**Hand-over after the visit: welding-cell leasing company**

They lease arc welding cells to small workshops, run the service themselves and pay for every repair. They want a six-axis arc welding robot arm, with a stand for places without a plinth. They take about 1,000 a year, in the middle price class; a cheap repair counts for more than a low purchase price.

**Work**
- Torch of 3 kg, its centre of gravity up to 250 mm beyond the wrist centre and 80 mm off the flange axis.
- Wrist centre reaches 1437 mm from the base axis, at tables about 800 mm high. Tables stand all round, so no dead sector.
- Torch tilts at least 120° and turns at least 300° either way.
- Main axes at least 190°/s, wrist axes 380°/s. Repeatability ±0.1 mm.
- A 7 kg wire feeder rides on the elbow, on four M6 at 50 × 24 mm.

**Connections**
- Tool flange ISO 9409-1-31.5-4-M5.
- Their own controller: 200 V motor feeds, 1 kW mean draw, one 72-pole size 16 B plug.
- Shielding gas at 3 bar in 6 mm hose, and tool signals, both to the elbow.

**Standing**
- In production, bolted to plinths: four M16 on a 210 mm square.
- For teaching at 250 mm/s, on its stand on uneven floors, without anchors, within 750 × 750 mm of floor.
- Arm and stand together under 210 kg.

**Life in the workshop**
- Spatter and grinding dust all day. Cables that wind round the foot get burnt and torn; they won't have them again.
- If a main axis runs away at top speed, it must be caught, and only small, cheap pieces may need renewing.
- Any motor must change with the arm standing. Wrist cables wear first and must change without disturbing the others.

**Design reasoning**

**What full stretch asks of the joints**

I estimate 14 kg for the upper arm, 19 kg for the elbow with its drives, and 9 kg for forearm and wrist. With the arm level and the torch 250 mm beyond the wrist centre, J2 holds 14 × 0.31 + 19 × 0.65 + 9 × 1.05 + 3 × 1.54 = 30.8 kg m, or 302 N m. The feeder adds 7 × 0.78 kg m, making about 355 N m.

| Axis | Holds, N m | Rated / peak, N m | Speed | Motor then turns |
|---|---|---|---|---|
| J1 | – | 178 / 433 | 225°/s | 3,790 of 4,000 rpm |
| J2 | 302, with feeder 355 | 345 / 738 | 215°/s | 3,620 of 4,000 |
| J3 | 82 with feeder | 140 / 400 | 225°/s | 3,790 of 5,000 |
| J4 | 7.7 from the torch | 33 / 73 | 425°/s | 4,990 of 5,000 |
| J5 | 7.7 from the torch | 17 / 45 | 425°/s | 5,670 of 6,000 |
| J6 | 2.4 | 4 / 9 | 625°/s | 5,980 of 6,000 |

**Reach without overloading the shoulder**

1. **Links.** The shoulder stands 150 mm ahead of the J1 axis. The upper arm is 620 mm and the forearm 660 mm long, on a line 100 mm above the elbow: 150 + 620 + √(660² + 100²) = 1437 mm. With the shoulder on the J1 axis the links would be 12% longer, and J2 would hold about 395 N m with the feeder. On its stand the shoulder is 755 mm above the floor, so the longest reach falls at table height.

2. **Reducers.** All six axes use strain wave units. One arc minute of play in a planetary gearbox on J1 would move the wrist 0.42 mm. J2 takes size 40, as size 32 is rated at only 178 N m. J1 takes size 32 in a longer case with two ball rows. An emergency stop at full reach tilts it with an estimated 990 N m; over a 132 mm bearing span that is 7.5 kN a row, against 32 kN static.

3. **Links in cast aluminium.** Arm, elbow, forearm and wrist are A356-T6, because J2 has no torque to spare for iron; so is the turret, to save mass. The base is grey iron, where mass steadies the stand.

**Turning all round with no cable outside**

4. **Cable loop.** The J1 reducer stands on a 114 mm column in a 236 mm well, and 780 mm of harness rolls round it. Its two ends are tied 7° apart, so at the worse end of ±180° the shorter leg still has (780 − π × 90 − 336) / 2 = 81 mm. A central cable bore would push the J1 motor off its axis and add a gear pair. A PET liner carries the sliding cables, and a hatch gives a hand access.

5. **J1 stop.** A fixed stop as long as my 24 mm dog, met by a 20 mm lug at 140 mm radius, would cost 44/140 rad, or 18°. So the lug pushes a loose dog 25 mm either way, and the axis passes 180°. Then the dog crushes a 12 mm square aluminium slug: 310 J at a mean 25 kN takes about 12.5 mm of its 28. That is for links and torch; the feeder adds 7 × 0.93² × 3.93² / 2 = 47 J, and the motor's rotor about 70 J.

**Joints that come apart from outside**

6. **Shoulder.** A C45 hub is bolted to the J2 reducer, and nine M8 hold the arm to the hub from outside, so the arm comes off without drawing the J2 motor. At 25 kN each and 0.12 friction they hold 9 × 25 × 0.12 × 35 = 945 N m against the 738 peak.

7. **J2 and J3 stops.** Cast lugs on the arm meet polyurethane buffers on mild steel pins. The pins have 19 and 15 mm necks, meant to bend before the castings break.

8. **Elbow.** The J4 line passes 55 mm above the flat of the 90 mm J3 motor. The J4 motor sits 75 mm to the side and drives a hollow reducer through 42 and 58 teeth, so the wrist cables run inside the forearm. A motor on the axis would force them outside, into the spatter. The teeth run at π × 63 mm × 4,990 rpm = 16.5 m/s, so they are ground to class 5.

**A wrist that fits beside the seam**

9. **J5.** A motor on the J5 axis would stand at least 65 mm further out than the present gearbox cover. Mine lies 146 mm back and drives through 24, 61, 61 and 24 teeth. A belt would need tensioning and renewal at the customer's cost. The three meshes have 0.12 mm of play each: 0.36 / 12 / 80 × 100 mm = 0.04 mm at the flange.

10. **J6.** The motor rides in the tilting housing, with 27 to 50 teeth before a ratio 30 unit. Driving from the forearm would need bevel gears and tie J6 to J5. The price is moving leads: they make two turns round a spool on the J5 axis, which mainly bends them.

**Standing unanchored**

11. **Stand.** At full reach with feeder and torch, the moment about the base axis is about 47 kg m. Over 210 kg that puts the centre of gravity 0.22 m out, inside the feet at 0.33 m. A 500 mm plate, its feet at about 0.2 m, would tip. A 650 mm plate, 13 kg lighter and with its feet at 0.28 m, would stand, yet (197 × 0.28 − 47) / 1.41 = 6 kg leaning on the torch would tip it. So the plate is 750 mm square with four levelling feet, under a 170 × 8 mm tube. That makes (210 × 0.33 − 47) / 1.36 = 16 kg, which a person can exceed, so the reach on the stand needs a limit too.

**Making a thousand a year**

- Base and aluminium housings: sand-cast with cores, then milled at the seats. Draft is mostly 1.2° and stock 3 mm. Die-casting tools are hard to justify at this volume, and the hollow shapes need cores.
- Sheet covers and brackets: laser-cut, bent where needed. Stand: laser-cut plates, two of them welded to a sawn tube.
- Hub, pins, spool and flange: turned. Gears: 16MnCr5, hobbed, case-hardened and ground.
- Bought: motors with brakes and absolute encoders, reducers, bearings, seals, connectors and fasteners.

**Cables and hose**

- One 72-pole socket at the rear carries the power and signals; the gas has a union of its own beside it. The main harness leaves the turret in a sleeve, follows the arm under a sheet cover and ends behind the elbow.
- There the wrist harness plugs in. The tool socket is there too. The gas hose runs on, and its end hangs in front of the elbow until a feeder is fitted.

**Assembly**

1. Weld the post, bolt it to the plate and level it. Bolt on the base; fit liner, slugs, dog and skirt seal.
2. Bolt the J1 reducer into the turret, lower it and bolt the output through the 104 mm bore. Add the J2 reducer with its hub, then both motors.
3. Fit the upper arm, the elbow casing and the J3 motor.
4. Build forearm, wrist and J4 housing at a bench. Slide them on to two dowels, bolt them, and set the J4 backlash by shifting its motor adapter.
5. Lay the harnesses, close the covers, grease the gears and master the axes at their zero notches.

**Check against the visit**

- Reach: met, 1437 mm. All-round turning: met, ±180°.
- Torch load: met by the drives at rest; J2 is closest, at 302 of 345 N m. Under acceleration it is to be tested.
- Feeder: the pad fits, and holding at full stretch is met, as it takes 355 / 101 = 3.5 of the J2 motor's 4.5 N m. The reducer's 345 N m rates its life in running; running on at 355 would cost 1 − (345 / 355)³ = 8% of that life. Its maker's limit for mean torque is still to be checked, and the feeder under acceleration to be tested.
- Torch movement: met, ±140° tilt and ±360° turn. Speeds: met, at least 215 and 425°/s.
- Repeatability: to be tested.
- Tool flange (four M5 on 31.5 mm), feeder (four M6 at 50 × 24 mm), plinth (four M16 on a 210 mm square) and controller (72 poles, size 16 B) connections: met. Gas: hose fitted, flow to be tested. Supply: 200 V met; 1 kW mean draw to be tested.
- Free standing: met at rest by estimate, but 16 kg leaning on the torch still tips it. The limit to its reach has to be worked out and put to the buyer, then tested by leaning and at 250 mm/s. Full speed needs the plinth. Floor: met by the stand, 750 mm square, whose feet can each take up 19 mm of unevenness; the controller's cables bow out behind it.
- Mass: 110 + 90 = 200 kg against 210, but not shown, as the arm's 110 is an estimate; it must be summed piece by piece and the first arm weighed.
- Spatter and dust: missed at the cables. Joints and base are sealed; to be tested. But the 17 mm pipe into the forearm is open round the wrist cables, and needs a sponge plug. The sleeved loops at shoulder and elbow, and the bare cables and gas hose at the elbow, stay exposed. They need spatter-proof jackets, which will stiffen the loops; the make of the jackets and the lengths of the loops have to be worked out, and tried over the whole travel of J2 and J3. Nothing winds round the foot: met.
- Runaway: missed at J2 and J3, not shown at J1. With feeder and rotor the J1 slug takes about 430 J, and its force may pass the 42 kN that the lug's seat bears; its size, and the rotor's load on the gears, have to be worked out before the test. J2's margin is small, and its gears or J3's may jump a tooth, so reducers are checked and axes mastered again. A reducer is no cheap piece, so the J2 and J3 stops need a longer crush; its force, its length and the room for it have still to be worked out.
- Motor change: open until the props are drawn and tried; the links must be propped first, as the brakes are in the motors. Two adjustable props with straps are to come with the robot, as a dead motor can leave the arm in any pose; a strap down to the plinth or stand keeps each link on its prop. Each prop bears 2 kN: twice J2's estimated 355 N m, taken under the elbow, is 2 × 355 / 0.62 = 1,150 N, and a steep arm has a shorter lever. Steep poses are to be tested. J3's adapter passes the J4 motor by only 0.2 mm, so that motor may have to come off too. J5 needs its gearbox opened, and J6 its reducer drawn first.
- Wrist cables: met, as they unplug behind the elbow; but their plugs there are fitted only after the cables have passed the 17 mm pipe, and the J5 and J6 motors may have to be drawn to reach the plugs at the other end. Their life is to be tested, as they bend on an estimated 14 to 18 mm where 20 is usual; the cables in the J1 loop can settle into tighter bends than its 90 mm, by estimate 42 to 52 where 51 is usual. So a wider spool or finer leads, and a guide or finer cables for the J1 loop, must be designed first.
- Price: not costed; the price class and the cost of usual repairs need quotes before release. Flank grinding needs a gear grinder.

The model that follows doesn't show the props, and has neither the jackets nor the longer crush at J2 and J3 yet. It also lacks the sponge plug in the forearm's pipe and the changes that spare the wrist leads and the J1 loop. It can't be released before all these are done, the quotes are in, the J1 slug and the reach on the stand are settled, the stand has had its leaning test and the props have been tried.

design.py (build123d, millimetres) builds the pieces and their assembly, and ends with product, the parts list, where each made piece names the folder of its shop programs. Its other words: bodies: what moves as one, the first standing still; joins: how the copies of a body hold; joints: a tree, each at 0 in the pose drawn; stops: copies that meet at the end of a range; couples: gears, screws, belts and cables; followers: pushed along until they touch; order: each copy with the way it comes from, and how far; show: about six seconds of the product at work; pushed: stays until it is moved on; yearly: how many are made in a year; spec: the ratings, loads, sizes and flows of such a product; drives: what moves each axis; tools: tool points with their payload; harnesses: wires and cables with their ends, holds and runs, cut to length; tolerances: datums, sizes and fits that matter, by piece. Part 1 of 5:

FILE: design.py
"""Six-axis arc welding robot, 3 kg at 1437 mm, on a welded post with a levelling floor plate."""

import itertools
import math
from collections import namedtuple
from functools import cache

from build123d import *


# ---------------------------------------------------------------- axes
SHOULDER_X, SHOULDER_Z = 150, 370
UPPER_ARM, ELBOW_RISE, FOREARM, TOOL_X = 620, 100, 660, 100
POSE = {"J1": 0, "J2": -31, "J3": 60, "J4": 0, "J5": 66, "J6": 0}  # from upper arm upright and forearm level; forward and down are positive
RANGE = {"J1": (-180, 180), "J2": (-90, 160), "J3": (-200, 80), "J4": (-190, 190), "J5": (-140, 140), "J6": (-360, 360)}
# J3 is the angle between the links. The controller counts it from the horizontal, with the shoulder's travel in it: 455 degrees.

# ---------------------------------------------------------------- shop practice
DRAFT, STOCK = 1.2, 3  # castings: degrees, and machining stock
EDGE_BREAK = 0.4  # the open square edges of the stand's plates, the large castings and the cable covers are chamfered before painting
PLAY, SPIGOT_PLAY, HEAVY_PRESS, PRESS, LIGHT_PRESS, LEAD_IN = 0.04, 0.12, 0.06, 0.03, 0.01, 0.5
PILOT_PLAY, ADAPTER_PLAY, SEAT_POSITION, MILLED_SEAT = 0.02, 0.01, 0.045, [0, 0.045]  # of the spigots and seats that centre a wave generator in its gear
PITCH = {3: 0.5, 4: 0.7, 5: 0.8, 6: 1, 8: 1.25, 10: 1.5, 12: 1.75, 16: 2}
TAP_DRILL = {3: 2.5, 4: 3.3, 5: 4.2, 6: 5, 8: 6.8, 10: 8.5, 12: 10.2, 16: 14}
CLEAR = {3: 3.4, 4: 4.5, 5: 5.5, 6: 6.6, 8: 9, 12: 14, 16: 18}
CAP_HEAD = {3: (5.5, 2.5), 4: (7, 3), 5: (8.5, 4), 6: (10, 5), 8: (13, 6), 12: (18, 10), 16: (24, 14)}  # ISO 4762: head, key
CORD, GROOVE_WIDTH, GROOVE_DEPTH, RING_LEAD, RING_LEAD_ANGLE = 2, 2.7, 1.5, 2, 30  # O-rings
MARK_WIDTH, MARK_DEPTH, MARK_ANGLES = 4, 3, {"J1": 150, "J2": 45, "J3": 135}  # at an axis's zero a 4 mm gauge enters a notch in both its links
M5_WASHER, M8_WASHER = (10, 5.3, 1), (16, 8.4, 1.6)  # ISO 7089
M4_SERRATED, M6_SERRATED, M6_NUT = (8, 4.3, 1), (11, 6.4, 1), (6, 10, 5.2)  # DIN 6798 A as tightened, and ISO 4032

# ---------------------------------------------------------------- stand
# It stands free, for teaching speed (250 mm/s at the flange). For full speed the robot's foot is bolted to a foundation by its four M16.
PLATE, PLATE_T, PLATE_TOP, FEET_PITCH = 750, 12, 75, 660
PAD_D, PAD_H, STUD_TOP = 85, 22, 118
POST_FLANGE, POST_FLANGE_R, POST_T, POST_BOLT_PITCH = 390, 35, 15, 335
POST_D, POST_WALL, POST_LENGTH = 170, 8, 280
POST_TOP, POST_VENT, POST_WASHER_T = (260, 290), 30, 2.5
MOUNT_Z = PLATE_TOP + 2 * POST_T + POST_LENGTH

# ---------------------------------------------------------------- base; z from the mounting face
FOOT, FOOT_T, ANCHOR_PITCH = 260, 20, 210
BASE_HALF, BASE_FLAT, DECK_Z, BASE_TOP, BASE_COLLAR_D, SKIRT_SEAL_H = 129, 55, 211, 217, 244, 6.5
# The J1 stop: the turret's lug pushes a loose dog along a slot, so that the axis passes 180 degrees; at 181 the dog meets a soft slug.
# An overrun at top speed and full reach (310 J) crushes the slug by 12.5 mm, at 16 rising to 36 kN; the lug's seat bears 42 kN.
LEDGE_REAR, LEDGE_HALF, LUG_RADIUS, J1_LUG_D, J1_LUG_LENGTH, J1_LUG_SEAT, J1_LUG_BOSS = -162, 78, 140, 20, 60, 53, (36, 52, 62)
BUTTRESS_HALF, BUTTRESS_R, BUTTRESS_Z, BUTTRESS_ROOT = 100, 30, 164, (-82, 64, 14)  # one on each side of the ledge backs the slot's end against the slug
DOG_X, DOG_FLOOR, DOG_LENGTH, DOG_WIDTH, DOG_T, DOG_PLAY, DOG_TRAVEL, DOG_LEFT_AT = -138, 199, 24, 16, 20, 1, 25, 22
SLUG, SLUG_LENGTH = 12, 28
HATCH_AT, HATCH, HATCH_RIM, HATCH_Y = (0, 119), (76, 140), 15, 125  # the J1 cable loop is laid and tied through it
WELL_D, WELL_FLOOR, COLUMN_D, COLUMN_BORE, COLUMN_ROOF = 236, 12, 114, 90, 144  # the J1 cable loop rolls round this column
LINER_T, LINER_Z, LINER_WRAP = 1, (20, 214), 358
LOOP_RADIUS, LOOP_ANGLES, LOOP_TIE = 113, (122, 115), 27  # its brackets on base and turret
LOOP_LENGTH, LOOP_HALF = 780, 14  # its free length, and half the room that it takes
SHEET_T, ELBOW_PLATE_T, BRACKET_FOOT, BRACKET_INSET = 3, 5, 30, 20
Angle = namedtuple("Angle", "thickness leg width screw pitch")
LOOP_BRACKET = Angle(SHEET_T, 48, 28, 6, 13)
BOX_REAR, BOX_HALF, BOX_TOP, BOX_WALL, PANEL_T = -210, 80, 158, 13, 4
SOCKET_AT, SOCKET_PITCH, SOCKET_CUTOUT, SOCKET_H = (-42, 89), (32, 103), (35, 86), 29  # Han 16 B bulkhead housing
HOOD, HOOD_GLANDS = (43, 94, 76), (22, -18)
BATTERY_AT, BATTERY_BOX, BATTERY_DEPTH, BATTERY_PITCH = (26, 117), 58, 54, 70
GAS_AT, GAS_UNION_D, GAS_UNION_INSIDE = (-11, 78), 12, 18
PANEL_EARTHS, BOND_AT = [(-17, 140), (-13, 38), (-12, 60)], (-118, 44)  # for the socket's earth, the bond and the screens; the bond goes to the stud in the box's side
CELL_D, CELL_LENGTH = 26, 50  # IEC LR14
BOARD_AT, BOARD, BOARD_T, BOARD_PITCH, STANDOFF = (31, 56), (64, 46), 1.6, (56, 38), 10

# ---------------------------------------------------------------- bought drives; z from the mounting face toward the output
Reducer = namedtuple("Reducer", "outside flange nose output wave length case_circle case_holes output_circle output_holes bolt grip seal")
REDUCER_32 = Reducer(142, 25, 122, 104, 78, 42, 132, 26, 92, 24, 5, 25, 116)
# The units of J1 and J2 share a long case with M5 bolt circles, made to the robot maker's order. J2's size 40 gear meshes on 101.6.
REDUCER_40 = Reducer(160, 25, 140, 126, 100, 62, 150, 26, 114, 24, 5, 45, 136)
# J1 has the gear of J3 inside two preloaded rows of 42 balls of 8, on a circle of 122, 30 apart and back to back at 40 degrees.
# They span 132, so the 990 N m of an emergency stop at full reach load a row with 7.5 kN of its static 32 kN.
REDUCER_32_LONG = REDUCER_32._replace(outside=REDUCER_40.outside, nose=REDUCER_40.nose, length=REDUCER_40.length, case_circle=REDUCER_40.case_circle)
REDUCER_20 = Reducer(106, 26, 0, 75, 48, 35, 96, 12, 63, 12, 4, 26, 87)
OUTPUT_PROUD, OUTPUT_PILOT, SEAL_W, CAM_W, CAM_BACK = 8, 6.5, 7, 15, 10
CASE_RING, J2_CASE_RING, OUTPUT_RING, J2_OUTPUT_RING, SPIGOT_RING, HUB_RING = 116, 134, 96, 118, 106, 36  # bores of the O-rings; those of the outputs are stretched on to their steps
Motor = namedtuple("Motor", "square corner flange body cap cap_width spigot spigot_h circle bolt rotor socket")
MOTOR_130 = Motor(130, 30, 13, 125, 48, 104, 110, 5, 145, 8, 62, 26)
MOTOR_90 = Motor(90, 12, 9, 117, 28, 86, 80, 3, 100, 6, 42, 20)
MOTOR_40 = Motor(40, 4, 6, 70, 16, 39, 30, 2.5, 46, 4, 19, 0)
COLLAR_D, COLLAR_END, SHAFT_D, SHAFT_END, SHAFT_STUD, KEY = 20, 18, 16, 36, 8, 5  # shaft of the 90 and 130 motors, key to DIN 6885
SMALL_SHAFT_D, SMALL_SHAFT_END, SMALL_KEY, SMALL_KEY_LENGTH, SMALL_KEY_TOP, SMALL_KEYWAY_TOP = 8, 25, 3, 12, 5.2, 5.4  # shaft of the 40 motor and the wrist's reducers, key to DIN 6885
CAP_GRIP, CAP_CROWN = 16, 3
DRAW_NUT_D, DRAW_NUT_LENGTH, DRAW_NUT_FLATS, DRAW_NUT_FLAT_LENGTH, WASHER_D, WASHER_T = 14, 18, 12, 6, 24, 3
HUB_END = SHAFT_END + DRAW_NUT_LENGTH + 0.5
MOTOR_GAP, ACCESS_BORE = 34, 104  # from motor face to reducer face; the output bolts go in through this bore
CARRIER_START, CARRIER_RIM, CARRIER_END, MOTOR_SEAL = 5.3, 12, 16, 35
PLUG_D, PLUG_LENGTH, PLUG_SEAT = 5, 5, 14  # grease plugs: every gear room has an inlet and an outlet

# ---------------------------------------------------------------- turret
SKIRT_D, SKIRT_Z, SKIRT_T, SKIRT_CROWN = 280, 220, 9, 246
J1_CASE_Z = 226
J1_MOTOR_Z, J1_OUTPUT_Z = J1_CASE_Z + MOTOR_GAP, J1_CASE_Z - REDUCER_32_LONG.length
TURRET_SIDE, SHOULDER_R, J2_MOTOR_Y = -100, 87, -3
J2_CASE_Y = J2_MOTOR_Y - MOTOR_GAP
J2_OUTPUT_Y = J2_CASE_Y - REDUCER_40.length
MOTOR_BAY = 67
TURRET_CHILLS, TURRET_CHILL_D = [(-47, 60), (45, 60)], 50  # the foundry chills the motor pad here
J2_STOP_RADIUS, J3_STOP_RADIUS, STOP_D, STOP_H, STOP_BOSS, J2_STOP_Y, J3_STOP_Y = 103, 100, 30, 14, 38, -103, -97
Pin = namedtuple("Pin", "foot seat neck head head_t")
J2_PIN, J3_PIN = Pin(30, 31, 19, 22, 2), Pin(22, 24, 15, 18, 2)  # in an overrun the soft neck bends and spares the casting
J2_STOP_ANGLES, J3_STOP_ANGLE, LUG_R, J2_LUG_ANGLE, J3_LUG_ANGLE = (257, 213), 30, 12, 15.5, 23.5  # the lugs meet the buffers about 2 degrees past each range
TURRET_PLUG, TURRET_PAD_Y, TRANSPORT_BOSSES, BARREL_BAND = (15, 245), 92, [(-42, 247), (42, 247)], 14
MOTOR_COVER_Y, MOTOR_COVER_Z, MOTOR_COVER_WIDTH, MOTOR_COVER_ROOF, MOTOR_COVER_PITCH = 128, (237, 440), 94, 68, 54
SLOT_RADIUS, SLOT_ANGLES, SLOT_WIDTH, SLOT_RISE, GROMMET_H, GROMMET_WALL, SPONGE_BORE = 101, (172, 154), 35, 54, 17, 1.5, 25  # the harness comes up here

# ---------------------------------------------------------------- upper arm; z along it
ARM_PARTING, ARM_WAIST, ARM_WALL, CHANNEL_DEPTH, CHANNEL_RIM = -134, 45, 6, 8, 11
ARM_SIDE_WALL, ARM_FLANKS = 10, [("-Y", 50, 5), ("+Y", 25, 3)]  # way from the parting, depth, draft; the even side walls feed rims and bosses as the casting freezes
ARM_OUTER = [(-178, -80), (-178, 225), (-160, 470), (-160, 535), (-146, 590), (-146, 700)]  # y, z
ARM_INNER = [(-129, -80), (-129, 200), (-115, 450), (-115, 700)]
HUB_D, HUB_Y, HUB_PILOT, HUB_SPIGOT, HUB_CIRCLE, HUB_BOLT_STEP, HUB_SEAT_Y = 126, -130, 40, 8, 70, 27, -168
HUB_RIM_D, HUB_RIM_T = 134, 3
DOWEL_D, DOWEL_LENGTH, DOWEL_RADIUS, DOWEL_ANGLE = 12, 28, 45, 30
HEAD_R, HEAD_FACE_R, HEAD_Y, J3_OUTPUT_Y = 65, 49, -152, -96
ARM_GREASE_WAY = 37  # from the plugs into the gear rooms of J2 and J3
J2_LUG_Y, J3_LUG_Y, ARM_BOSS_D, ARM_BOSS_STOCK = J2_STOP_Y - 3, J3_STOP_Y - 3, 20, 2
ARM_WINDOW, CORE_HOLES, CORE_HOLE_D = (112, 50), (270, 420), 40
COVER_WIDTH, COVER_ENDS, COVER_KNEES, COVER_SCREW_X = 48, (148, 530), (260, 440), 29
COVER_SEATS = ((-203, 215), (-184, 475))  # y, z
COVER_TIES, TIE_HOLE = (165, 190, 275, 378, 500, 520), 6
EQUIPMENT_SEATS = ((-190, 238), (-170, 452))  # y, z
ELBOW_CLAMP, ELBOW_CLAMP_TURN, ELBOW_TIE_PITCH, ELBOW_TIE_SPAN = (50, 237), 16, 15, 26

# ---------------------------------------------------------------- elbow; x along the forearm
ELBOW_SIDE, ELBOW_LIP, ELBOW_R, J3_ADAPTER_T, J3_ADAPTER_D, J3_ADAPTER_CIRCLE = -85, -92, 79, 14, 134, 121
J3_CASE_Y = J3_OUTPUT_Y + REDUCER_32.length
J3_MOTOR_Y = J3_CASE_Y + MOTOR_GAP
J3_ADAPTER_Y = J3_MOTOR_Y - J3_ADAPTER_T
BULKHEAD_REAR, BULKHEAD_FRONT, J4_FRONT, J4_SEAT = 74, 88, 168, 144
J4_AXIS, J4_MESH, J4_LOBE_X = (0, ELBOW_RISE), 8, 133
J4_ADAPTER, J4_ADAPTER_T, J4_ADAPTER_PITCH, J4_SPIGOT, J4_SPIGOT_H, GASKET_T = (92, 126), 12, (68, 110), 68, 6, 0.5
J4_MOTOR_X = BULKHEAD_REAR - J4_ADAPTER_T - 2 * GASKET_T
J4_JOINT_X, J4_CASE_X = BULKHEAD_FRONT + GASKET_T, J4_SEAT - REDUCER_20.flange
J4_MODULE, J4_TEETH, J4_GEAR_X, J4_GEAR_W, J4_GEAR_HUB, J4_GEAR_CIRCLE = 1.5, (42, 58), 93, 11, 19, 35
INPUT_BEARING, INPUT_BEARING_Z, HOLLOW_BORE, INNER_SEAL, INNER_SEAL_Z = (25, 37, 7), 10, 21, (25, 32, 4), 27.5  # 6805
UNIT_DOWEL_D, UNIT_DOWEL_LENGTH, UNIT_DOWEL_SEAT, UNIT_BOLT_LAND = 8, 20, 9, 20
UNIT_DOWEL_SLIP, UNIT_DOWEL_POSITION = 0.03, 0.03  # the dowels are pressed into the elbow casing, and the J4 housing slides on to them
CONNECTOR_BRACKET, CONNECTOR_BRACKET_AT, CONNECTOR_TRAY = Angle(4, 110, 38, 6, 20), (6, ELBOW_RISE - 17), (76, 132, -36, 21)
HOSE_TAB, HOSE_TIES = (100, 120, -94, 0), ((110, -83), (110, -73))  # the gas hose's spare length is tied to it in a ring
SOCKET_BRACKET, SOCKET_BRACKET_AT, ELBOW_REAR, TOOL_SOCKET_OUT = Angle(SHEET_T, 36, 26, 4, 12), (-43, BRACKET_INSET), -77, 22
FEEDER_PAD_Z, FEEDER_X, FEEDER_PITCH = ELBOW_RISE + 76, 128, (50, 24)

# ---------------------------------------------------------------- forearm and wrist
ROOT_X, ROOT_D, ROOT_PILOT, TUBE_D, TUBE_WALL = J4_CASE_X + REDUCER_20.length, 76, 50, 70, 6
SWELL_X, TIE_BAR_X, FORK_X, FOREARM_END, FOREARM_HALF = 340, 440, 553, 702, 45
GEARBOX_Y, GEAR_FLOOR_Y, FORK_Y, WINDOW_Y, J5_MOTOR_Y, SIDE_COVER_T = -75, -66, -39, 47, -49, 5
J5_TEETH, IDLER_TEETH = 24, 61  # module 1: two idlers carry the motor's turn one to one to the reducer, which divides their play by 80
IDLER_W, WHEEL_W, THRUST_T, AXLE_D, AXLE_LENGTH, AXLE_SEAT, NEEDLE_D = 8, 7, 0.5, 8, 20, 10.7, 12
SMALL_HUB_D, SMALL_HUB_START, SHORT_HUB_START, SMALL_TEETH_START, SET_SCREW_Z, SET_SCREW_LENGTH = 18, 8, 12, 18.5, 15, 4
J5_D, J5_FLANGE, J5_NOSE, J5_LENGTH, J5_OUTPUT_D, J5_CIRCLES, J5_CASE_Y = 70, 19.5, 57, 29, 45, (34, 64), -60  # flat strain wave unit
J5_OUTPUT_Y, WRIST_PILOT, WRIST_GRIP, WRIST_SEAL, WRIST_DOWEL = J5_CASE_Y + J5_LENGTH, 2, 6, (54, 4), (5, 10)
WRIST_DOWEL_PRESS, WRIST_DOWEL_SLIP = 0.02, 0.03  # J5's dowel is pressed into the bare wrist housing, on an anvil through the cable port, and slides into the reducer
WRIST_HALF, WRIST_REAR, WRIST_FRONT, WRIST_TOP, WRIST_BOTTOM, WRIST_STEP, WRIST_ROOM = 37, -54, 66, 42, -66, (-42, 3), 23
NOSE_D, NOSE_X, LID_T, WRIST_PORT, WRIST_SEATS_D = 78, 69, 2, 58, 44
BUSH_SEAT, BUSH_NECK, BUSH_BORE, V_RING_BORE, V_RING_W, COVER_PLATE_X = (60, 5), 55, 52, 54.2, 6, 525  # they close the cable way into the wrist
BUSH_TAIL, BUSH_END, SPOOL_Y, SPOOL_POST, SPOOL_TIE = 56, 22, (23, 26, 57), (26, 20), 135
COIL_RADIUS, COIL_TURNS, COIL_Y = 18.5, 2, (53, 31)  # the J6 leads are coiled in the bush, so that J5 bends them and doesn't twist them
J6_TEETH, J6_MOTOR_X, J6_D, J6_LENGTH, J6_OUTPUT_D, J6_CIRCLE = (27, 50), 36, 70, 25, 45, 62  # module 1
J6_MOTOR_AT = (0, -sum(J6_TEETH) / 2)
TOOL_D, TOOL_T, TOOL_BORE, TOOL_CIRCLE, TOOL_PIN = 40, 10, 20, 31.5, 5  # ISO 9409-1-31.5-4-M5
CABLE_COVER_X, CABLE_COVER_H, CABLE_COVER_WALL = 378, 21, 4
BACKLASH, END_PLAY = 0.06, 0.3
FLANK_STOCK, GEAR_GRADE = 0.08, 5


# ================================================================ patterns, sketches and features
def radial(radius, angle, centre=(0, 0)):
    return (centre[0] + radius * math.cos(math.radians(angle)), centre[1] + radius * math.sin(math.radians(angle)))


def ring(diameter, count, start=0, centre=(0, 0)):
    return [radial(diameter / 2, start + 360 * k / count, centre) for k in range(count)]


def corners(width, height, centre=(0, 0)):
    return [(centre[0] + i * width / 2, centre[1] + j * height / 2) for i, j in ((1, 1), (-1, 1), (-1, -1), (1, -1))]


class Datum(namedtuple("Datum", "looks level")):
    """A plane face that looks along an axis. Points on it are (y, z), (x, z) or (x, y)."""

    @property
    def out(self):
        return Vector(*[int(self.looks[0] + "1") * (axis == self.looks[1]) for axis in "XYZ"])

    @property
    def plane(self):
        return {"X": Plane.YZ.offset(self.level), "Y": Plane.XZ.offset(-self.level), "Z": Plane.XY.offset(self.level)}[self.looks[1]]

    def at(self, point=(0, 0), lift=0):
        plane = self.plane
        return Plane(plane.from_local_coords(point) + self.out * lift, plane.x_dir, self.out).location

    def raised(self, lift):
        return self._replace(level=self.level + int(self.looks[0] + "1") * lift)

    def face(self, sketch):
        face = (self.plane * sketch).face()
        return face if face.normal_at().dot(self.out) > 0 else -face


def belt(discs, grow=0):
    """The outline round discs (u, v, radius), anticlockwise; a negative radius is a hollow."""
    discs = [(Vector(u, v), r + grow) for u, v, r in discs]
    spans = []
    for (a, ra), (b, rb) in zip(discs, discs[1:] + discs[:1]):
        normal = (b - a).normalized().rotate(Axis.Z, -math.degrees(math.acos((ra - rb) / (b - a).length)))
        spans.append((a + normal * ra, b + normal * rb))
    with BuildSketch() as sketch:
        with BuildLine():
            for (start, end), (following, _) in zip(spans, spans[1:] + spans[:1]):
                Line(start, end)
                TangentArc(end, following, tangent=end - start)
        make_face()
    return sketch.sketch


def outline(points):
    """A polygon; a third number rounds that corner."""
    with BuildSketch() as sketch:
        with BuildLine():
            Polyline([p[:2] for p in points], close=True)
        make_face()
        for u, v, radius in (p for p in points if len(p) == 3):
            fillet(sketch.vertices().sort_by_distance((u, v, 0))[0], radius)
    return sketch.sketch


def oblong(u0, u1, v0, v1, radius):
    return belt([(*p, radius) for p in corners(u1 - u0 - 2 * radius, v1 - v0 - 2 * radius, ((u0 + u1) / 2, (v0 + v1) / 2))])


def centred(width, height, radius, centre=(0, 0)):
    return oblong(centre[0] - width / 2, centre[0] + width / 2, centre[1] - height / 2, centre[1] + height / 2, radius)


def discs(diameter, points=((0, 0),)):
    with BuildSketch() as sketch:
        with Locations(*points):
            Circle(diameter / 2)
    return sketch.sketch


def slot(length, width, centre):
    """It runs along the second axis."""
    return belt([(*p, width / 2) for p in ring(length - width, 2, 90, centre)])


def hexagon(across):
    return outline(ring(across / math.cos(math.pi / 6), 6))


def octagon(half, flat, radius):
    return outline([(u, v, radius) for u, v in ((half, flat), (flat, half), (-flat, half), (-half, flat), (-half, -flat), (-flat, -half), (flat, -half), (half, -flat))])


def prism(sketch, side, height, draft=0, edge=0):
    """A sketch drawn out of a side, with draft and a rounded far edge."""
    with BuildPart() as block:
        extrude(side.face(sketch), height, taper=draft)
        if edge:
            fillet(block.faces().sort_by(Axis((0, 0, 0), side.out))[-1].edges(), edge)
    return block.part


def spun(points):
    """A section of (radius, z) turned about Z."""
    with BuildPart() as body:
        revolve(Plane.XZ * outline(points), Axis.Z)
    return body.part


def sleeve(outside, inside, z0, z1):
    return spun([(inside / 2, z0), (outside / 2, z0), (outside / 2, z1), (inside / 2, z1)])


class Turned(namedtuple("Turned", "start outside inside edge", defaults=[LEAD_IN])):
    """Steps (diameter, end) along Z, outside and inside, with every standing edge chamfered."""

    def contour(self, inner=False):
        steps, way = (self.inside, -1) if inner else (self.outside, 1)
        points, z0 = [], self.start
        for k, (d, z1) in enumerate(steps):
            for other, z, toward in ((k - 1, z0, 1), (k + 1, z1, -1)):
                rise = way * (d - steps[other][0]) / 2 if 0 <= other < len(steps) else 2 * self.edge
                edge = min(self.edge, rise / 2, 0.4 * (z1 - z0), d)
                points += [(d / 2 - way * edge, z), (d / 2, z + toward * edge)][::toward] if edge > 0 else [(d / 2, z)]
            z0 = z1
        return points

    def section(self):
        return Plane.XZ * outline(self.contour() + self.contour(inner=True)[::-1])


class Facing(namedtuple("Facing", "name side sketch height")):
    """A milled face: all that stands on the side within the sketch goes."""

    def tools(self):
        return [prism(self.sketch, self.side, self.height)]


class Notch(Facing):
    """A narrow milled slot."""


def zero_mark(axis, side, start, end):
    return Notch(f"{axis} zero mark", side.raised(-MARK_DEPTH), belt([(*start, MARK_WIDTH / 2), (*end, MARK_WIDTH / 2)]), MARK_DEPTH)


class LeadIn(namedtuple("LeadIn", "name side centre d")):
    """The long chamfer by which an O-ring or a spigot enters a bore."""

    @property
    def mouth(self):
        return self.d / 2 + RING_LEAD * math.tan(math.radians(RING_LEAD_ANGLE))

    def tools(self):
        return [self.side.at(self.centre) * spun([(0, -RING_LEAD), (self.d / 2, -RING_LEAD), (self.mouth, 0), (0, 0)])]


class Bore(namedtuple("Bore", "name side centre d depth cored fit", defaults=[0, False])):
    """A round seat, opened from its cored size. One that fits has a lead-in."""

    def tools(self):
        r = self.d / 2
        mouth = [(r, -LEAD_IN), (r + LEAD_IN, 0)] if self.fit else [(r, 0)]
        return [self.side.at(self.centre) * spun([(0, -self.depth), (r, -self.depth), *mouth, (0, 0)])]


class Holes(namedtuple("Holes", "name side points d depth kind through", defaults=["drilled", False])):
    """A pattern of drilled, flat-bottomed, reamed or tapped holes; depth is the useful depth."""

    @property
    def drill(self):
        return {"tapped": TAP_DRILL.get(self.d), "reamed": round(self.d, 1) - (0.2 if self.d <= 13 else 0.5)}.get(self.kind, self.d)

    @property
    def drilled(self):
        return self.depth + (0 if self.through else {"tapped": 2.5 * PITCH.get(self.d, 0), "reamed": 1}.get(self.kind, 0))

    def tools(self):
        r, core = self.d / 2, self.drill / 2
        point = 0 if self.through or self.kind == "flat" else 0.6 * core
        below = [(core, -self.drilled), (core, -self.depth)] if self.drilled > self.depth else []
        tool = spun([(0, -self.drilled - point), *below, (r, -self.depth), (r, 0), (0, 0)])
        return [self.side.at(p) * tool for p in self.points]

    def seats(self, lift=0):
        return [self.side.at(p, lift) for p in self.points]


Port = namedtuple("Port", "seat thread way")


def grease_port(axis, side, points, length, sunk=1):
    """A spot face sunk to the side, the plug's thread, and the way on into the gear room."""
    return Port(Holes(f"{axis} plug seat", side.raised(sunk), points, PLUG_SEAT, sunk, "flat"), Holes(f"{axis} grease plug", side, points, PLUG_D, 8, "tapped"),
                Holes(f"{axis} grease way", side, points, TAP_DRILL[PLUG_D], length))


def machine(*cuts):
    for cut in cuts:
        add(cut.tools(), mode=Mode.SUBTRACT)


def through(diameter, points, z0, z1):
    extrude(Plane.XY.offset(z0) * discs(diameter, points), z1 - z0, mode=Mode.SUBTRACT)


def chamfered_plate(rim, thickness):
    with BuildPart() as plate:
        extrude(rim, thickness)
        chamfer(plate.edges().filter_by(Axis.Z, reverse=True), EDGE_BREAK)
    return plate.part


def teeth(module, count):
    """Involute teeth of 20 degrees, one of them on +X; the blank gives them their tips."""
    pitch = module * count / 2
    base, root, tip = pitch * math.cos(math.radians(20)), pitch - 1.25 * module, pitch + 1.1 * module
    involute = lambda r: math.tan(a := math.acos(min(base / r, 1))) - a
    half = lambda r: math.degrees((math.pi * module / 2 - BACKLASH) / (2 * pitch) + involute(pitch) - involute(r))
    radii = (root, pitch, tip)
    edges = []
    for k in range(count):
        rising, falling = ([radial(r, 360 * k / count + way * half(r)) for r in radii] for way in (-1, 1))
        edges += [Edge.make_three_point_arc(*rising), Edge.make_line(rising[-1], falling[-1]), Edge.make_three_point_arc(*falling[::-1]),
                  Edge.make_line(falling[0], radial(root, 360 * (k + 1) / count - half(root)))]
    return Face(Wire(edges))


class Bent(namedtuple("Bent", "flat thickness bends")):
    """A blank with bends (x of the line, degrees up) across it, at an inner radius of one thickness."""

    K = 0.38

    def allowance(self, angle):
        return math.radians(abs(angle)) * self.thickness * (1 + self.K)

    def legs(self):
        """Each flat leg: where it starts and ends in the blank, and where bending takes it."""
        place, start = Location(), -1000
        for x, angle in self.bends:
            half = self.allowance(angle) / 2
            yield start, x - half, place
            pivot = Pos(x - half, 0, 2 * self.thickness if angle > 0 else -self.thickness)
            place, start = place * pivot * Rot(0, -angle, 0) * pivot.inverse() * Pos(-2 * half, 0, 0), x + half
        yield start, 1000, place

    def solids(self):
        blank, found = prism(self.flat, Datum("+Z", 0), self.thickness), []
        for (start, end, place), (_, angle) in zip(self.legs(), [*self.bends, (0, 0)]):
            leg = blank & Solid.make_box(end - start, 2000, 20, Plane((start, -1000, -10)))
            found.append(place * leg.solid())
            if angle:
                hinge = Axis((end, 0, 2 * self.thickness if angle > 0 else -self.thickness), (0, -angle, 0))
                found.append(place * Solid.revolve(leg.faces().sort_by(Axis.X)[-1], abs(angle), hinge))
        return found


# ================================================================ stand
FEET, POST_BOLTS, ANCHORS = (corners(pitch, pitch) for pitch in (FEET_PITCH, POST_BOLT_PITCH, ANCHOR_PITCH))
FLOOR_THREADS = Holes("feet and post", Datum("+Z", PLATE_T), FEET + POST_BOLTS, 12, PLATE_T, "tapped", True)
POST_HOLES = Holes("post bolts", Datum("+Z", POST_T), POST_BOLTS, CLEAR[12], POST_T, through=True)
ANCHOR_THREADS = Holes("robot's foot", Datum("+Z", POST_T), ANCHORS, 16, POST_T, "tapped", True)


def make_floor_plate():
    with BuildPart() as plate:
        add(chamfered_plate(centred(PLATE, PLATE, 4), PLATE_T))
        machine(FLOOR_THREADS)
    return plate.part


def make_post_flange():
    with BuildPart() as flange:
        add(chamfered_plate(centred(POST_FLANGE, POST_FLANGE, POST_FLANGE_R), POST_T))
        machine(POST_HOLES)
        Hole(POST_VENT / 2)  # vents the weldment
    return flange.part


def make_post_tube():
    with BuildPart() as tube:
        extrude(discs(POST_D), POST_LENGTH)
        Hole(POST_D / 2 - POST_WALL)
    return tube.part


def make_post_top():
    with BuildPart() as top:
        add(chamfered_plate(centred(*POST_TOP, 10), POST_T))
        machine(ANCHOR_THREADS)
    return top.part


# ================================================================ base
PANEL_SIDE = Datum("-X", BOX_REAR)
BOX_MIDDLE = (0, (FOOT_T + BOX_TOP) / 2)
BOX_OPENING = (BOX_WALL - BOX_HALF, BOX_HALF - BOX_WALL, FOOT_T + 8, BOX_TOP - 8, 6)
EARTH_AT = (-78, -119)
J1_MARK = [radial(SKIRT_D / 2 + out, MARK_ANGLES["J1"]) for out in (-6, 5)]
J1_OUTPUT_THREADS = Holes("J1 reducer", Datum("+Z", J1_OUTPUT_Z), ring(REDUCER_32_LONG.output_circle, REDUCER_32_LONG.output_holes), 5, 11.5, "tapped")
PANEL_THREADS = Holes("panel", PANEL_SIDE, corners(2 * BOX_HALF - BOX_WALL - 2, 116, BOX_MIDDLE), 4, 9, "tapped")
bracket_screws = lambda angle: ring(LOOP_BRACKET.pitch, 2, angle + 90, radial(LOOP_RADIUS - BRACKET_INSET, angle))
WELL_THREADS = Holes("cable bracket", Datum("-Z", 0), bracket_screws(LOOP_ANGLES[0]), 6, WELL_FLOOR, "tapped", True)
ANCHOR_HOLES = Holes("anchors", Datum("-Z", 0), ANCHORS, CLEAR[16], FOOT_T + 2, through=True)
HATCH_PAD = [size + 2 * HATCH_RIM for size in HATCH]
HATCH_THREADS = Holes("hatch", Datum("+Y", HATCH_Y), corners(HATCH[0] + HATCH_RIM - 1, HATCH[1] + HATCH_RIM - 1, HATCH_AT), 4, 8.5, "tapped")
BOND_THREAD = Holes("bond stud", Datum("-Y", 1.5 - BOX_HALF), [BOND_AT], 6, BOX_WALL - 1.5, "tapped", True)
SLUG_START = DOG_LENGTH / 2 + DOG_TRAVEL
BASE_CUTS = [
    Facing("mounting face", Datum("-Z", 0), centred(FOOT + 10, FOOT + 10, 2), STOCK),
    ANCHOR_HOLES,
    Holes("earth", Datum("-Z", 0), [EARTH_AT], 6, FOOT_T + 2, "tapped", True),
    WELL_THREADS,
    Bore("column top", Datum("+Z", J1_OUTPUT_Z + OUTPUT_PILOT + STOCK), (0, 0), COLUMN_D + 6, STOCK),
    Bore("reducer pilot", Datum("+Z", J1_OUTPUT_Z + OUTPUT_PILOT), (0, 0), REDUCER_32_LONG.output, OUTPUT_PILOT, fit=True),
    J1_OUTPUT_THREADS,
    Facing("dog slot", Datum("+Z", DOG_FLOOR), centred(DOG_WIDTH + DOG_PLAY, 2 * (SLUG_START + SLUG_LENGTH), 2.55, (DOG_X, 0)), DECK_Z - DOG_FLOOR),
    zero_mark("J1", Datum("+Z", DECK_Z), *J1_MARK),
    Facing("hatch face", Datum("+Y", HATCH_Y), centred(HATCH_PAD[0] + 20, HATCH_PAD[1] + 10, 2, HATCH_AT), 2 * STOCK),
    HATCH_THREADS,
    Holes("anchor seats", Datum("+Z", FOOT_T + 2), ANCHORS, 28, 2, "flat"),
    Holes("earth seat", Datum("+Z", FOOT_T + 2), [EARTH_AT], 16, 1, "flat"),
    Holes("bond stud seat", BOND_THREAD.side.raised(1.5), [BOND_AT], 16, 1.5, "flat"),
    BOND_THREAD,
    Facing("panel face", PANEL_SIDE, oblong(-BOX_HALF - 3, BOX_HALF + 3, FOOT_T - 3, BOX_TOP + 3, 2), STOCK + 1),
    PANEL_THREADS,
]


def buttresses():
    """They widen the ledge above the connector box, and lean out from it at 45 degrees."""
    half = [BUTTRESS_ROOT, (LEDGE_REAR + BUTTRESS_R, BUTTRESS_HALF - BUTTRESS_R, BUTTRESS_R)]
    flank = [(LEDGE_HALF + z - BUTTRESS_Z, z) for z in (BOX_TOP, BASE_TOP)]
    with BuildPart() as pair:
        add(prism(belt(half + [(x, -y, r) for x, y, r in half[::-1]]), Datum("+Z", FOOT_T), DECK_Z - FOOT_T, DRAFT))
        add(prism(outline(flank + [(-y, z) for y, z in flank[::-1]]), Datum("-X", 0), -BOX_REAR), mode=Mode.INTERSECT)
    return pair.part


@cache
def base_outside():
    parting = Datum("+Z", FOOT_T)
    with BuildPart() as base:
        add(prism(centred(FOOT, FOOT, 18), Datum("-Z", FOOT_T), FOOT_T + STOCK, DRAFT))
        add(prism(centred(FOOT, FOOT, 18), parting, 2, 30))
        add(prism(octagon(BASE_HALF, BASE_FLAT, 22), parting, DECK_Z - FOOT_T, DRAFT, 2))
        add(prism(discs(BASE_COLLAR_D), Datum("+Z", DECK_Z - 3), BASE_TOP - DECK_Z + 3, DRAFT))
        add(prism(oblong(LEDGE_REAR, -BASE_FLAT, -LEDGE_HALF, LEDGE_HALF, 14), parting, DECK_Z - FOOT_T, DRAFT))
        add(buttresses())
        add(prism(oblong(-BASE_FLAT, BASE_FLAT, BASE_FLAT, HATCH_Y + 2 * STOCK, 6), parting, DECK_Z - FOOT_T - 4, DRAFT))
        add(prism(oblong(BOX_REAR - STOCK - 1, -BASE_FLAT, -BOX_HALF, BOX_HALF, 6), parting, BOX_TOP - FOOT_T, DRAFT, 2))
    return base.part


@cache
def base_casting():
    top = J1_OUTPUT_Z + OUTPUT_PILOT + STOCK
    with BuildPart() as base:
        add(base_outside())
        add(spun([(0, top), (COLUMN_D / 2, top), (COLUMN_D / 2, WELL_FLOOR, 6), (WELL_D / 2, WELL_FLOOR, 6), (WELL_D / 2, BASE_TOP), (0, BASE_TOP)]), mode=Mode.SUBTRACT)
        add(spun([(0, -STOCK), (COLUMN_BORE / 2, -STOCK), (COLUMN_BORE / 2, COLUMN_ROOF, 12), (0, COLUMN_ROOF)]), mode=Mode.SUBTRACT)
        add(prism(oblong(*BOX_OPENING), Datum("-X", -COLUMN_D / 2 - 10), -BOX_REAR), mode=Mode.SUBTRACT)
        add(prism(centred(*HATCH, 12, HATCH_AT), Datum("+Y", COLUMN_D / 2 + 10), BASE_HALF), mode=Mode.SUBTRACT)
    return base.part


def make_base():
    with BuildPart() as base:
        add(base_casting())
        machine(*BASE_CUTS)
    return base.part


def make_hatch_cover():
    with BuildPart() as cover:
        extrude(centred(*HATCH_PAD, 6, HATCH_AT), SHEET_T)
        through(5, HATCH_THREADS.points, 0, SHEET_T)
    return cover.part


def make_hatch_gasket():
    with BuildPart() as gasket:
        extrude(centred(*HATCH_PAD, 6, HATCH_AT) - centred(*HATCH, 12, HATCH_AT), GASKET_T)
        through(5, HATCH_THREADS.points, 0, GASKET_T)
    return gasket.part


LINER_WINDOWS = [(90, 42, HATCH_AT[1] - HATCH[1] / 2 - 2, HATCH_AT[1] + HATCH[1] / 2 + 2), (180, 74, LINER_Z[0], BOX_TOP - 6)]  # middle and width in degrees, bottom, top


def make_well_liner():
    """The J1 cable loop glides on it"""
    section = lambda angle, z0, z1, more: Plane.XZ.rotated((0, 0, angle)) * outline(corners(LINER_T + more, z1 - z0, ((WELL_D - LINER_T) / 2, (z0 + z1) / 2)))
    with BuildPart() as liner:
        revolve(section(-LINER_WRAP / 2, *LINER_Z, 0), Axis.Z, LINER_WRAP)
        for middle, width, z0, z1 in LINER_WINDOWS:
            revolve(section(middle - width / 2, z0, z1, 2), Axis.Z, width, mode=Mode.SUBTRACT)
    return liner.part


def make_j1_stop_dog():
    """Slides in its slot under the skirt, pushed by the turret's lug"""
    with BuildPart() as dog:
        extrude(Plane.XZ * centred(DOG_WIDTH, DOG_T, 1, (0, DOG_T / 2)), DOG_LENGTH / 2, both=True)
    return dog.part


def make_j1_stop_slug():
    """The dog crushes it in an overrun; both are then renewed"""
    with BuildPart() as slug:
        extrude(outline(corners(SLUG, SLUG)), SLUG_LENGTH)
    return slug.part


PANEL_RIM = (1 - BOX_HALF, BOX_HALF - 1, FOOT_T, BOX_TOP, 4)
BATTERY_SCREWS = ring(BATTERY_PITCH, 2, centre=BATTERY_AT)
SOCKET_SCREWS, BOARD_SCREWS = corners(*SOCKET_PITCH, SOCKET_AT), corners(*BOARD_PITCH, BOARD_AT)
PANEL_CUTS = [Holes("socket, battery box and earths", Datum("+Z", PANEL_T), SOCKET_SCREWS + BATTERY_SCREWS + PANEL_EARTHS, 4, PANEL_T, "tapped", True),
              Holes("standoffs", Datum("+Z", PANEL_T), BOARD_SCREWS, 3, PANEL_T, "tapped", True)]


def make_connector_panel():
    with BuildPart() as panel:
        extrude(oblong(*PANEL_RIM), PANEL_T)
        extrude(centred(*SOCKET_CUTOUT, 2, SOCKET_AT), PANEL_T, mode=Mode.SUBTRACT)
        extrude(centred(BATTERY_BOX + 1, BATTERY_BOX + 1, 8, BATTERY_AT), PANEL_T, mode=Mode.SUBTRACT)
        through(GAS_UNION_D + 0.4, [GAS_AT], 0, PANEL_T)
        through(5, PANEL_THREADS.points, 0, PANEL_T)
        machine(*PANEL_CUTS)
    return panel.part


def make_panel_gasket():
    with BuildPart() as gasket:
        extrude(oblong(*PANEL_RIM) - oblong(*BOX_OPENING), GASKET_T)
        through(5, PANEL_THREADS.points, 0, GASKET_T)
    return gasket.part


def make_encoder_board():
    """Joins the six encoder cables to the controller's socket and to the backup battery"""
    with BuildPart() as board:
        extrude(outline(corners(*BOARD)), BOARD_T)
        through(3.2, corners(*BOARD_PITCH), 0, BOARD_T)
    return board.part


# ================================================================ turret
def stop_seat(level, centre, pin):
    side = Datum("-Y", level)
    return [Bore("stop boss", side.raised(2), centre, STOP_BOSS + 2, 2), Bore("stop pin seat", side, centre, pin.foot, pin.seat, fit=True)]


SHOULDER = (SHOULDER_X, SHOULDER_Z)
TURRET_PROFILE = [(-64, 232, 8), (128, 240, 16), (212, 320, 12), (*SHOULDER, SHOULDER_R), (20, 420, -50), (-60, 276, 12)]
J2_STOPS = [radial(J2_STOP_RADIUS, angle, SHOULDER) for angle in J2_STOP_ANGLES]
SKIRT_SLOT = [(*radial(SLOT_RADIUS, angle), SLOT_WIDTH / 2) for angle in SLOT_ANGLES]
J1_CASE_THREADS = Holes("J1 reducer", Datum("-Z", J1_CASE_Z), ring(REDUCER_32_LONG.case_circle, REDUCER_32_LONG.case_holes), 5, 11.5, "tapped")
J2_CASE_THREADS = Holes("J2 reducer", Datum("-Y", J2_CASE_Y), ring(REDUCER_40.case_circle, REDUCER_40.case_holes, centre=SHOULDER), 5, 11.5, "tapped")
J1_MOTOR_THREADS = Holes("J1 motor", Datum("+Z", J1_MOTOR_Z), ring(MOTOR_130.circle, 4, 45), 8, 14, "tapped")
J2_MOTOR_THREADS = Holes("J2 motor", Datum("+Y", J2_MOTOR_Y), ring(MOTOR_130.circle, 4, 45, SHOULDER), 8, 14, "tapped")
J1_INLET = grease_port("J1", Datum("-Y", TURRET_SIDE + 1), [TURRET_PLUG], 52)
J1_OUTLET = grease_port("J1", Datum("+Y", TURRET_PAD_Y - 1), [TURRET_PLUG], 44)
J2_OUTLET = grease_port("J2", Datum("+Z", SHOULDER_Z + SHOULDER_R - 2), [(SHOULDER_X, J2_CASE_Y + 11)], 36, 2)
TRANSPORT_THREADS = Holes("transport bracket", Datum("-Y", TURRET_SIDE - 3), TRANSPORT_BOSSES, 10, 16, "tapped")
MOTOR_COVER_THREADS = Holes("motor cover", Datum("+Y", MOTOR_COVER_Y), ring(MOTOR_COVER_PITCH, 2, centre=TURRET_PLUG), 6, 11, "tapped")
TURRET_PLATE_THREADS = Holes("cable plate", Datum("+Z", J1_MOTOR_Z), [(-80, -52), (-80, -30)], 8, 12, "tapped")
TURRET_TIE_THREADS = Holes("tie mounts", Datum("+Z", J1_MOTOR_Z), [(-40, 80), (30, 80)], 4, 9, "tapped")
SKIRT_THREADS = Holes("cable bracket", Datum("-Z", SKIRT_Z), bracket_screws(LOOP_ANGLES[1]), 6, 11.5, "tapped")

TURRET_CUTS = [
    Facing("underside", Datum("-Z", SKIRT_Z), oblong(-SKIRT_D / 2 - 3, LUG_RADIUS + J1_LUG_BOSS[0] / 2 + 3, -SKIRT_D / 2 - 3, SKIRT_D / 2 + 3, 2), 2 * STOCK),
    Bore("J1 reducer seat", Datum("-Z", SKIRT_Z), (0, 0), REDUCER_32_LONG.outside, J1_CASE_Z - SKIRT_Z, ACCESS_BORE - 2 * STOCK, True),
    Bore("J1 access bore", Datum("-Z", J1_CASE_Z), (0, 0), ACCESS_BORE, MOTOR_GAP - CARRIER_RIM + 1, ACCESS_BORE - 2 * STOCK),
    J1_CASE_THREADS, SKIRT_THREADS,
    Holes("stop lug", Datum("-Z", SKIRT_Z), [(LUG_RADIUS, 0)], J1_LUG_D - PRESS, J1_LUG_SEAT, "reamed"),
    zero_mark("J1", Datum("-Z", SKIRT_Z), *J1_MARK),
    Facing("J1 motor face", Datum("+Z", J1_MOTOR_Z), oblong(-125, MOTOR_BAY - 1, 1 - MOTOR_BAY, 125, 31.5), 2 * STOCK),
    Bore("J1 motor seat", Datum("+Z", J1_MOTOR_Z), (0, 0), MOTOR_130.spigot, CARRIER_RIM, ACCESS_BORE - 2 * STOCK, True),
    LeadIn("J1 motor seat", Datum("+Z", J1_MOTOR_Z), (0, 0), MOTOR_130.spigot),
    J1_MOTOR_THREADS, TURRET_PLATE_THREADS, TURRET_TIE_THREADS, *J2_OUTLET,
    Bore("J2 reducer seat", Datum("-Y", TURRET_SIDE), SHOULDER, REDUCER_40.outside, J2_CASE_Y - TURRET_SIDE, REDUCER_40.outside - 2 * STOCK, True),
    Bore("J2 reducer face", Datum("-Y", J2_CASE_Y - STOCK), SHOULDER, REDUCER_40.output, STOCK, ACCESS_BORE - 2 * STOCK),
    Bore("J2 access bore", Datum("-Y", J2_CASE_Y), SHOULDER, ACCESS_BORE, MOTOR_GAP - CARRIER_RIM + 1, ACCESS_BORE - 2 * STOCK),
    J2_CASE_THREADS,
    *[cut for centre in J2_STOPS for cut in stop_seat(J2_STOP_Y, centre, J2_PIN)],
    zero_mark("J2", Datum("-Y", TURRET_SIDE), *[radial(SHOULDER_R + out, MARK_ANGLES["J2"], SHOULDER) for out in (-10, 2)]),
    TRANSPORT_THREADS, *J1_INLET,
    Facing("J2 motor face", Datum("+Y", J2_MOTOR_Y), oblong(MOTOR_BAY - 5, SHOULDER_X + SHOULDER_R + 3, SHOULDER_Z - 72, SHOULDER_Z + SHOULDER_R + 3, 2), STOCK),
    Bore("J2 motor seat", Datum("+Y", J2_MOTOR_Y), SHOULDER, MOTOR_130.spigot, CARRIER_RIM, ACCESS_BORE - 2 * STOCK, True),
    LeadIn("J2 motor seat", Datum("+Y", J2_MOTOR_Y), SHOULDER, MOTOR_130.spigot),
    Holes("motor cover seats", MOTOR_COVER_THREADS.side.raised(2), MOTOR_COVER_THREADS.points, 28, 2, "flat"),
    J2_MOTOR_THREADS, MOTOR_COVER_THREADS, *J1_OUTLET,
]


@cache
def turret_outside():
    rim = SKIRT_D / 2
    pad = oblong(-92, MOTOR_BAY + 4, SKIRT_Z + 2, J1_MOTOR_Z + STOCK + 1, 6)
    length, width, height = J1_LUG_BOSS
    with BuildPart() as turret:
        add(spun([(0, SKIRT_Z - 10), (rim, SKIRT_Z - 10), (rim, SKIRT_Z + SKIRT_T, 4), (40, SKIRT_CROWN), (0, SKIRT_CROWN)]))
        add(prism(outline([(-rim - 5, SKIRT_Z - 2), (0, SKIRT_Z - 5), (rim + 5, SKIRT_Z - 2), (rim + 5, SKIRT_Z - 20), (-rim - 5, SKIRT_Z - 20)]), Datum("+X", -SKIRT_D), 2 * SKIRT_D), mode=Mode.SUBTRACT)
        add(prism(pad, Datum("+Y", 0), TURRET_PAD_Y, DRAFT, 3))
        add(prism(pad, Datum("-Y", 0), MOTOR_BAY - 2, DRAFT, 3))
        add(prism(belt(TURRET_PROFILE), Datum("-Y", 0), -TURRET_SIDE, DRAFT, 3))
        add(prism(discs(2 * SHOULDER_R + 4, [SHOULDER]), Datum("-Y", 0), BARREL_BAND, DRAFT, 1.5))
        for centre in J2_STOPS:
            add(prism(discs(STOP_BOSS, [centre]), Datum("-Y", TURRET_SIDE), TURRET_SIDE - J2_STOP_Y + 2, 10))
        for centre in TRANSPORT_BOSSES:
            add(prism(discs(20, [centre]), Datum("-Y", TURRET_SIDE), TURRET_SIDE - TRANSPORT_THREADS.side.level, 10))
        for x, z in MOTOR_COVER_THREADS.points:
            add(prism(oblong(x - 12, x + 12, SKIRT_Z + 2, z + 11, 8), Datum("+Y", 0), MOTOR_COVER_Y + 2, DRAFT))
        for looks in ("+Y", "-Y"):  # this boss and its rib hold the stop lug
            add(prism(oblong(LUG_RADIUS - length / 2, LUG_RADIUS + length / 2, SKIRT_Z - STOCK, SKIRT_Z + height, 5), Datum(looks, 0), width / 2, DRAFT, 2))
        add(prism(oblong(MOTOR_BAY - 10, LUG_RADIUS, SKIRT_Z + 2, SKIRT_Z + height / 2, 5), Datum("+Y", 0), width / 2 - 2, DRAFT, 2))
    return turret.part


@cache
def turret_casting():
    core, seat = ACCESS_BORE / 2 - STOCK, REDUCER_40.outside / 2 - STOCK
    with BuildPart() as turret:
        add(turret_outside())
        add(prism(oblong(-SKIRT_D, MOTOR_BAY, -MOTOR_BAY, SKIRT_D, 12), Datum("+Z", J1_MOTOR_Z + STOCK + 2), SHOULDER_Z), mode=Mode.SUBTRACT)
        add(prism(outline([(32, -MOTOR_BAY), (MOTOR_BAY, -MOTOR_BAY, 12), (MOTOR_BAY, -32)]) - discs(58, [(34, -34)]), Datum("+Z", J1_MOTOR_Z - 2), 10), mode=Mode.SUBTRACT)  # relief for the face mill
        add(sleeve(2 * core, 0, SKIRT_Z - 10, J1_MOTOR_Z + 10), mode=Mode.SUBTRACT)
        add(Datum("-Y", J2_CASE_Y).at(SHOULDER) * spun([(0, -40), (core, -40), (core, STOCK), (seat, STOCK), (seat, 70), (0, 70)]), mode=Mode.SUBTRACT)
        add(prism(belt(SKIRT_SLOT), Datum("+Z", SKIRT_Z - 10), 60), mode=Mode.SUBTRACT)
        add(prism(belt([(88, 257, 6), (112, 257, 6), (112, 281, 6), (88, 292, 6)]), Datum("-Y", 0), 64, DRAFT, 3), mode=Mode.SUBTRACT)  # pocket under the barrel
    return turret.part


def make_turret():
    with BuildPart() as turret:
        add(turret_casting())
        machine(*TURRET_CUTS)
    return turret.part


def stop_pin_blank(pin):
    top = STOP_H + pin.head_t
    return Turned(-pin.seat, [(pin.foot + HEAVY_PRESS, 0), (pin.head, top)], [(TAP_DRILL[8], top)])


def puller_thread(pin):
    return Holes("puller", Datum("+Z", STOP_H + pin.head_t), [(0, 0)], 8, 10, "tapped")


def stop_pin(size):
    """Carries a buffer; its bore vents the seat and takes a puller."""
    with BuildPart() as pin:
        revolve(stop_pin_blank(size).section(), Axis.Z)
        add(sleeve(size.foot, size.neck, 0, STOP_H), mode=Mode.SUBTRACT)
        machine(puller_thread(size))
    return pin.part


def make_j2_stop_pin():
    return stop_pin(J2_PIN)


def make_j3_stop_pin():
    return stop_pin(J3_PIN)


def motor_cover_blank():
    """x runs up from the base's foot; the roof is bent over toward the J1 motor."""
    (low, top), half = MOTOR_COVER_Z, MOTOR_COVER_WIDTH / 2
    with BuildSketch() as blank:
        add(oblong(low, top + MOTOR_COVER_ROOF - 5, -half, half, 4))
        add(discs(7, ring(MOTOR_COVER_PITCH, 2, 90, (TURRET_PLUG[1], 0))), mode=Mode.SUBTRACT)
        add(centred(40, 24, 10, (low, 0)), mode=Mode.SUBTRACT)  # way to the grease plug
    return Bent(blank.sketch, SHEET_T, [(top - SHEET_T, 90)])


def make_motor_cover():
    with BuildPart() as cover:
        add(motor_cover_blank().solids())
    return cover.part


# Seal carrier and adapters: z from the motor's face.
SPIGOT_GROOVE = (MOTOR_130.spigot - 2 * GROOVE_DEPTH, CARRIER_START + 2, CARRIER_START + 2 + GROOVE_WIDTH)
SEAL_SEAT = [(COLLAR_D + 6, CARRIER_END - SEAL_W), (MOTOR_SEAL, CARRIER_END)]
SEAL_CARRIER = Turned(CARRIER_START, [(MOTOR_130.spigot - SPIGOT_PLAY, CARRIER_RIM), (60, CARRIER_END)], SEAL_SEAT)


def make_seal_carrier():
    """Keeps the reducer's grease from the J1 or J2 motor"""
    with BuildPart() as carrier:
        revolve(SEAL_CARRIER.section(), Axis.Z)
        add(sleeve(MOTOR_130.spigot, *SPIGOT_GROOVE), mode=Mode.SUBTRACT)
    return carrier.part


DRAW_NUT = Turned(0, [(DRAW_NUT_D, DRAW_NUT_LENGTH)], [(0, DRAW_NUT_LENGTH)], 0)
DRAW_NUT_CUTS = [Holes("motor shaft", Datum("-Z", 0), [(0, 0)], 6, SHAFT_STUD + 1.5, "tapped"), Holes("hub bolt", Datum("+Z", DRAW_NUT_LENGTH), [(0, 0)], 4, 6, "tapped", True)]


def make_draw_nut():
    with BuildPart() as nut:
        extrude(discs(DRAW_NUT_D), DRAW_NUT_LENGTH)
        chamfer(nut.edges().filter_by(GeomType.CIRCLE), LEAD_IN)
        with Locations(*[(0, way * DRAW_NUT_FLATS, DRAW_NUT_LENGTH) for way in (1, -1)]):
            Box(DRAW_NUT_D, DRAW_NUT_FLATS, 2 * DRAW_NUT_FLAT_LENGTH, mode=Mode.SUBTRACT)
        machine(*DRAW_NUT_CUTS)
    return nut.part


HUB_COVER = Turned(0, [(WASHER_D, WASHER_T)], [(CLEAR[4], WASHER_T)], 0.3)


def make_hub_cover():
    with BuildPart() as cover:
        revolve(HUB_COVER.section(), Axis.Z)
    return cover.part


# ================================================================ upper arm
HUB_BOLTS = [radial(HUB_CIRCLE / 2, group + step * HUB_BOLT_STEP) for group in (90, 210, 330) for step in (-1, 0, 1)]
HUB_DOWEL = radial(DOWEL_RADIUS, DOWEL_ANGLE)  # it clocks the arm, and with the pilot carries the torque of a hard stop
HUB_LENGTH = J2_OUTPUT_Y - HUB_Y
SHOULDER_HUB = Turned(-OUTPUT_PILOT, [(HUB_RIM_D, HUB_RIM_T), (HUB_D, HUB_LENGTH), (HUB_PILOT - SPIGOT_PLAY, HUB_LENGTH + HUB_SPIGOT)], [(REDUCER_40.output, 0), (20, HUB_LENGTH + HUB_SPIGOT)])
HUB_GROOVE = (HUB_PILOT - 2 * GROOVE_DEPTH, HUB_LENGTH + 3, HUB_LENGTH + 3 + GROOVE_WIDTH)
HUB_CUTS = [Holes("J2 reducer", Datum("-Z", 0), ring(REDUCER_40.output_circle, REDUCER_40.output_holes), 5, 11.5, "tapped"),
            Holes("upper arm", Datum("+Z", HUB_LENGTH), HUB_BOLTS, 8, 14, "tapped"),
            Holes("dowel", Datum("+Z", HUB_LENGTH), [HUB_DOWEL], DOWEL_D, DOWEL_LENGTH / 2, "reamed")]


def make_shoulder_hub():
    with BuildPart() as hub:
        revolve(SHOULDER_HUB.section(), Axis.Z)
        add(sleeve(HUB_PILOT, *HUB_GROOVE), mode=Mode.SUBTRACT)
        machine(*HUB_CUTS)
    return hub.part


ELBOW_AT = (0, UPPER_ARM)
WAIST = [(ARM_WAIST + 300, 205, -300), (ARM_WAIST + 300, 450, -300)]
mirrored = lambda right: [(-u, v, r) for u, v, r in right[::-1]]
ARM_PROFILE = [(0, 0, 59), (50, -6, 22), *WAIST, (*ELBOW_AT, 59), *mirrored([(50, -6, 22), *WAIST])]
CHANNEL_PROFILE = [(0, 0, 59), (40, 8, 28), *WAIST, (26, 545, 24), *mirrored([(40, 8, 28), *WAIST, (26, 545, 24)])]
ARM_ROOM_PROFILE = [(40, 80, 20), *WAIST, (30, 535, 20), *mirrored([(40, 80, 20), *WAIST, (30, 535, 20)])]
J3_OUTPUT_THREADS = Holes("J3 reducer", Datum("+Y", J3_OUTPUT_Y), [p for k, p in enumerate(ring(REDUCER_32.output_circle, REDUCER_32.output_holes, centre=ELBOW_AT)) if k % 12 in (0, 2, 5, 7, 10)], 5, 11.5, "tapped")
COVER_THREADS = [Holes("cable cover", Datum("-Y", y), [(-COVER_SCREW_X, z), (COVER_SCREW_X, z)], 6, 12, "tapped") for y, z in COVER_SEATS]
EQUIPMENT_THREADS = [Holes("equipment", Datum("-Y", y), [(-COVER_SCREW_X, z), (COVER_SCREW_X, z)], 6, 10, "tapped") for y, z in EQUIPMENT_SEATS]
HUB_HOLES = Holes("hub bolts", Datum("-Y", HUB_SEAT_Y), HUB_BOLTS, CLEAR[8], HUB_Y - HUB_SEAT_Y, through=True)
ARM_PLUG_THREADS = [Holes("grease plug", Datum("-Y", y), [at], PLUG_D, 8, "tapped") for y, at in ((HUB_SEAT_Y, (0, 0)), (HEAD_Y + 1, ELBOW_AT))]
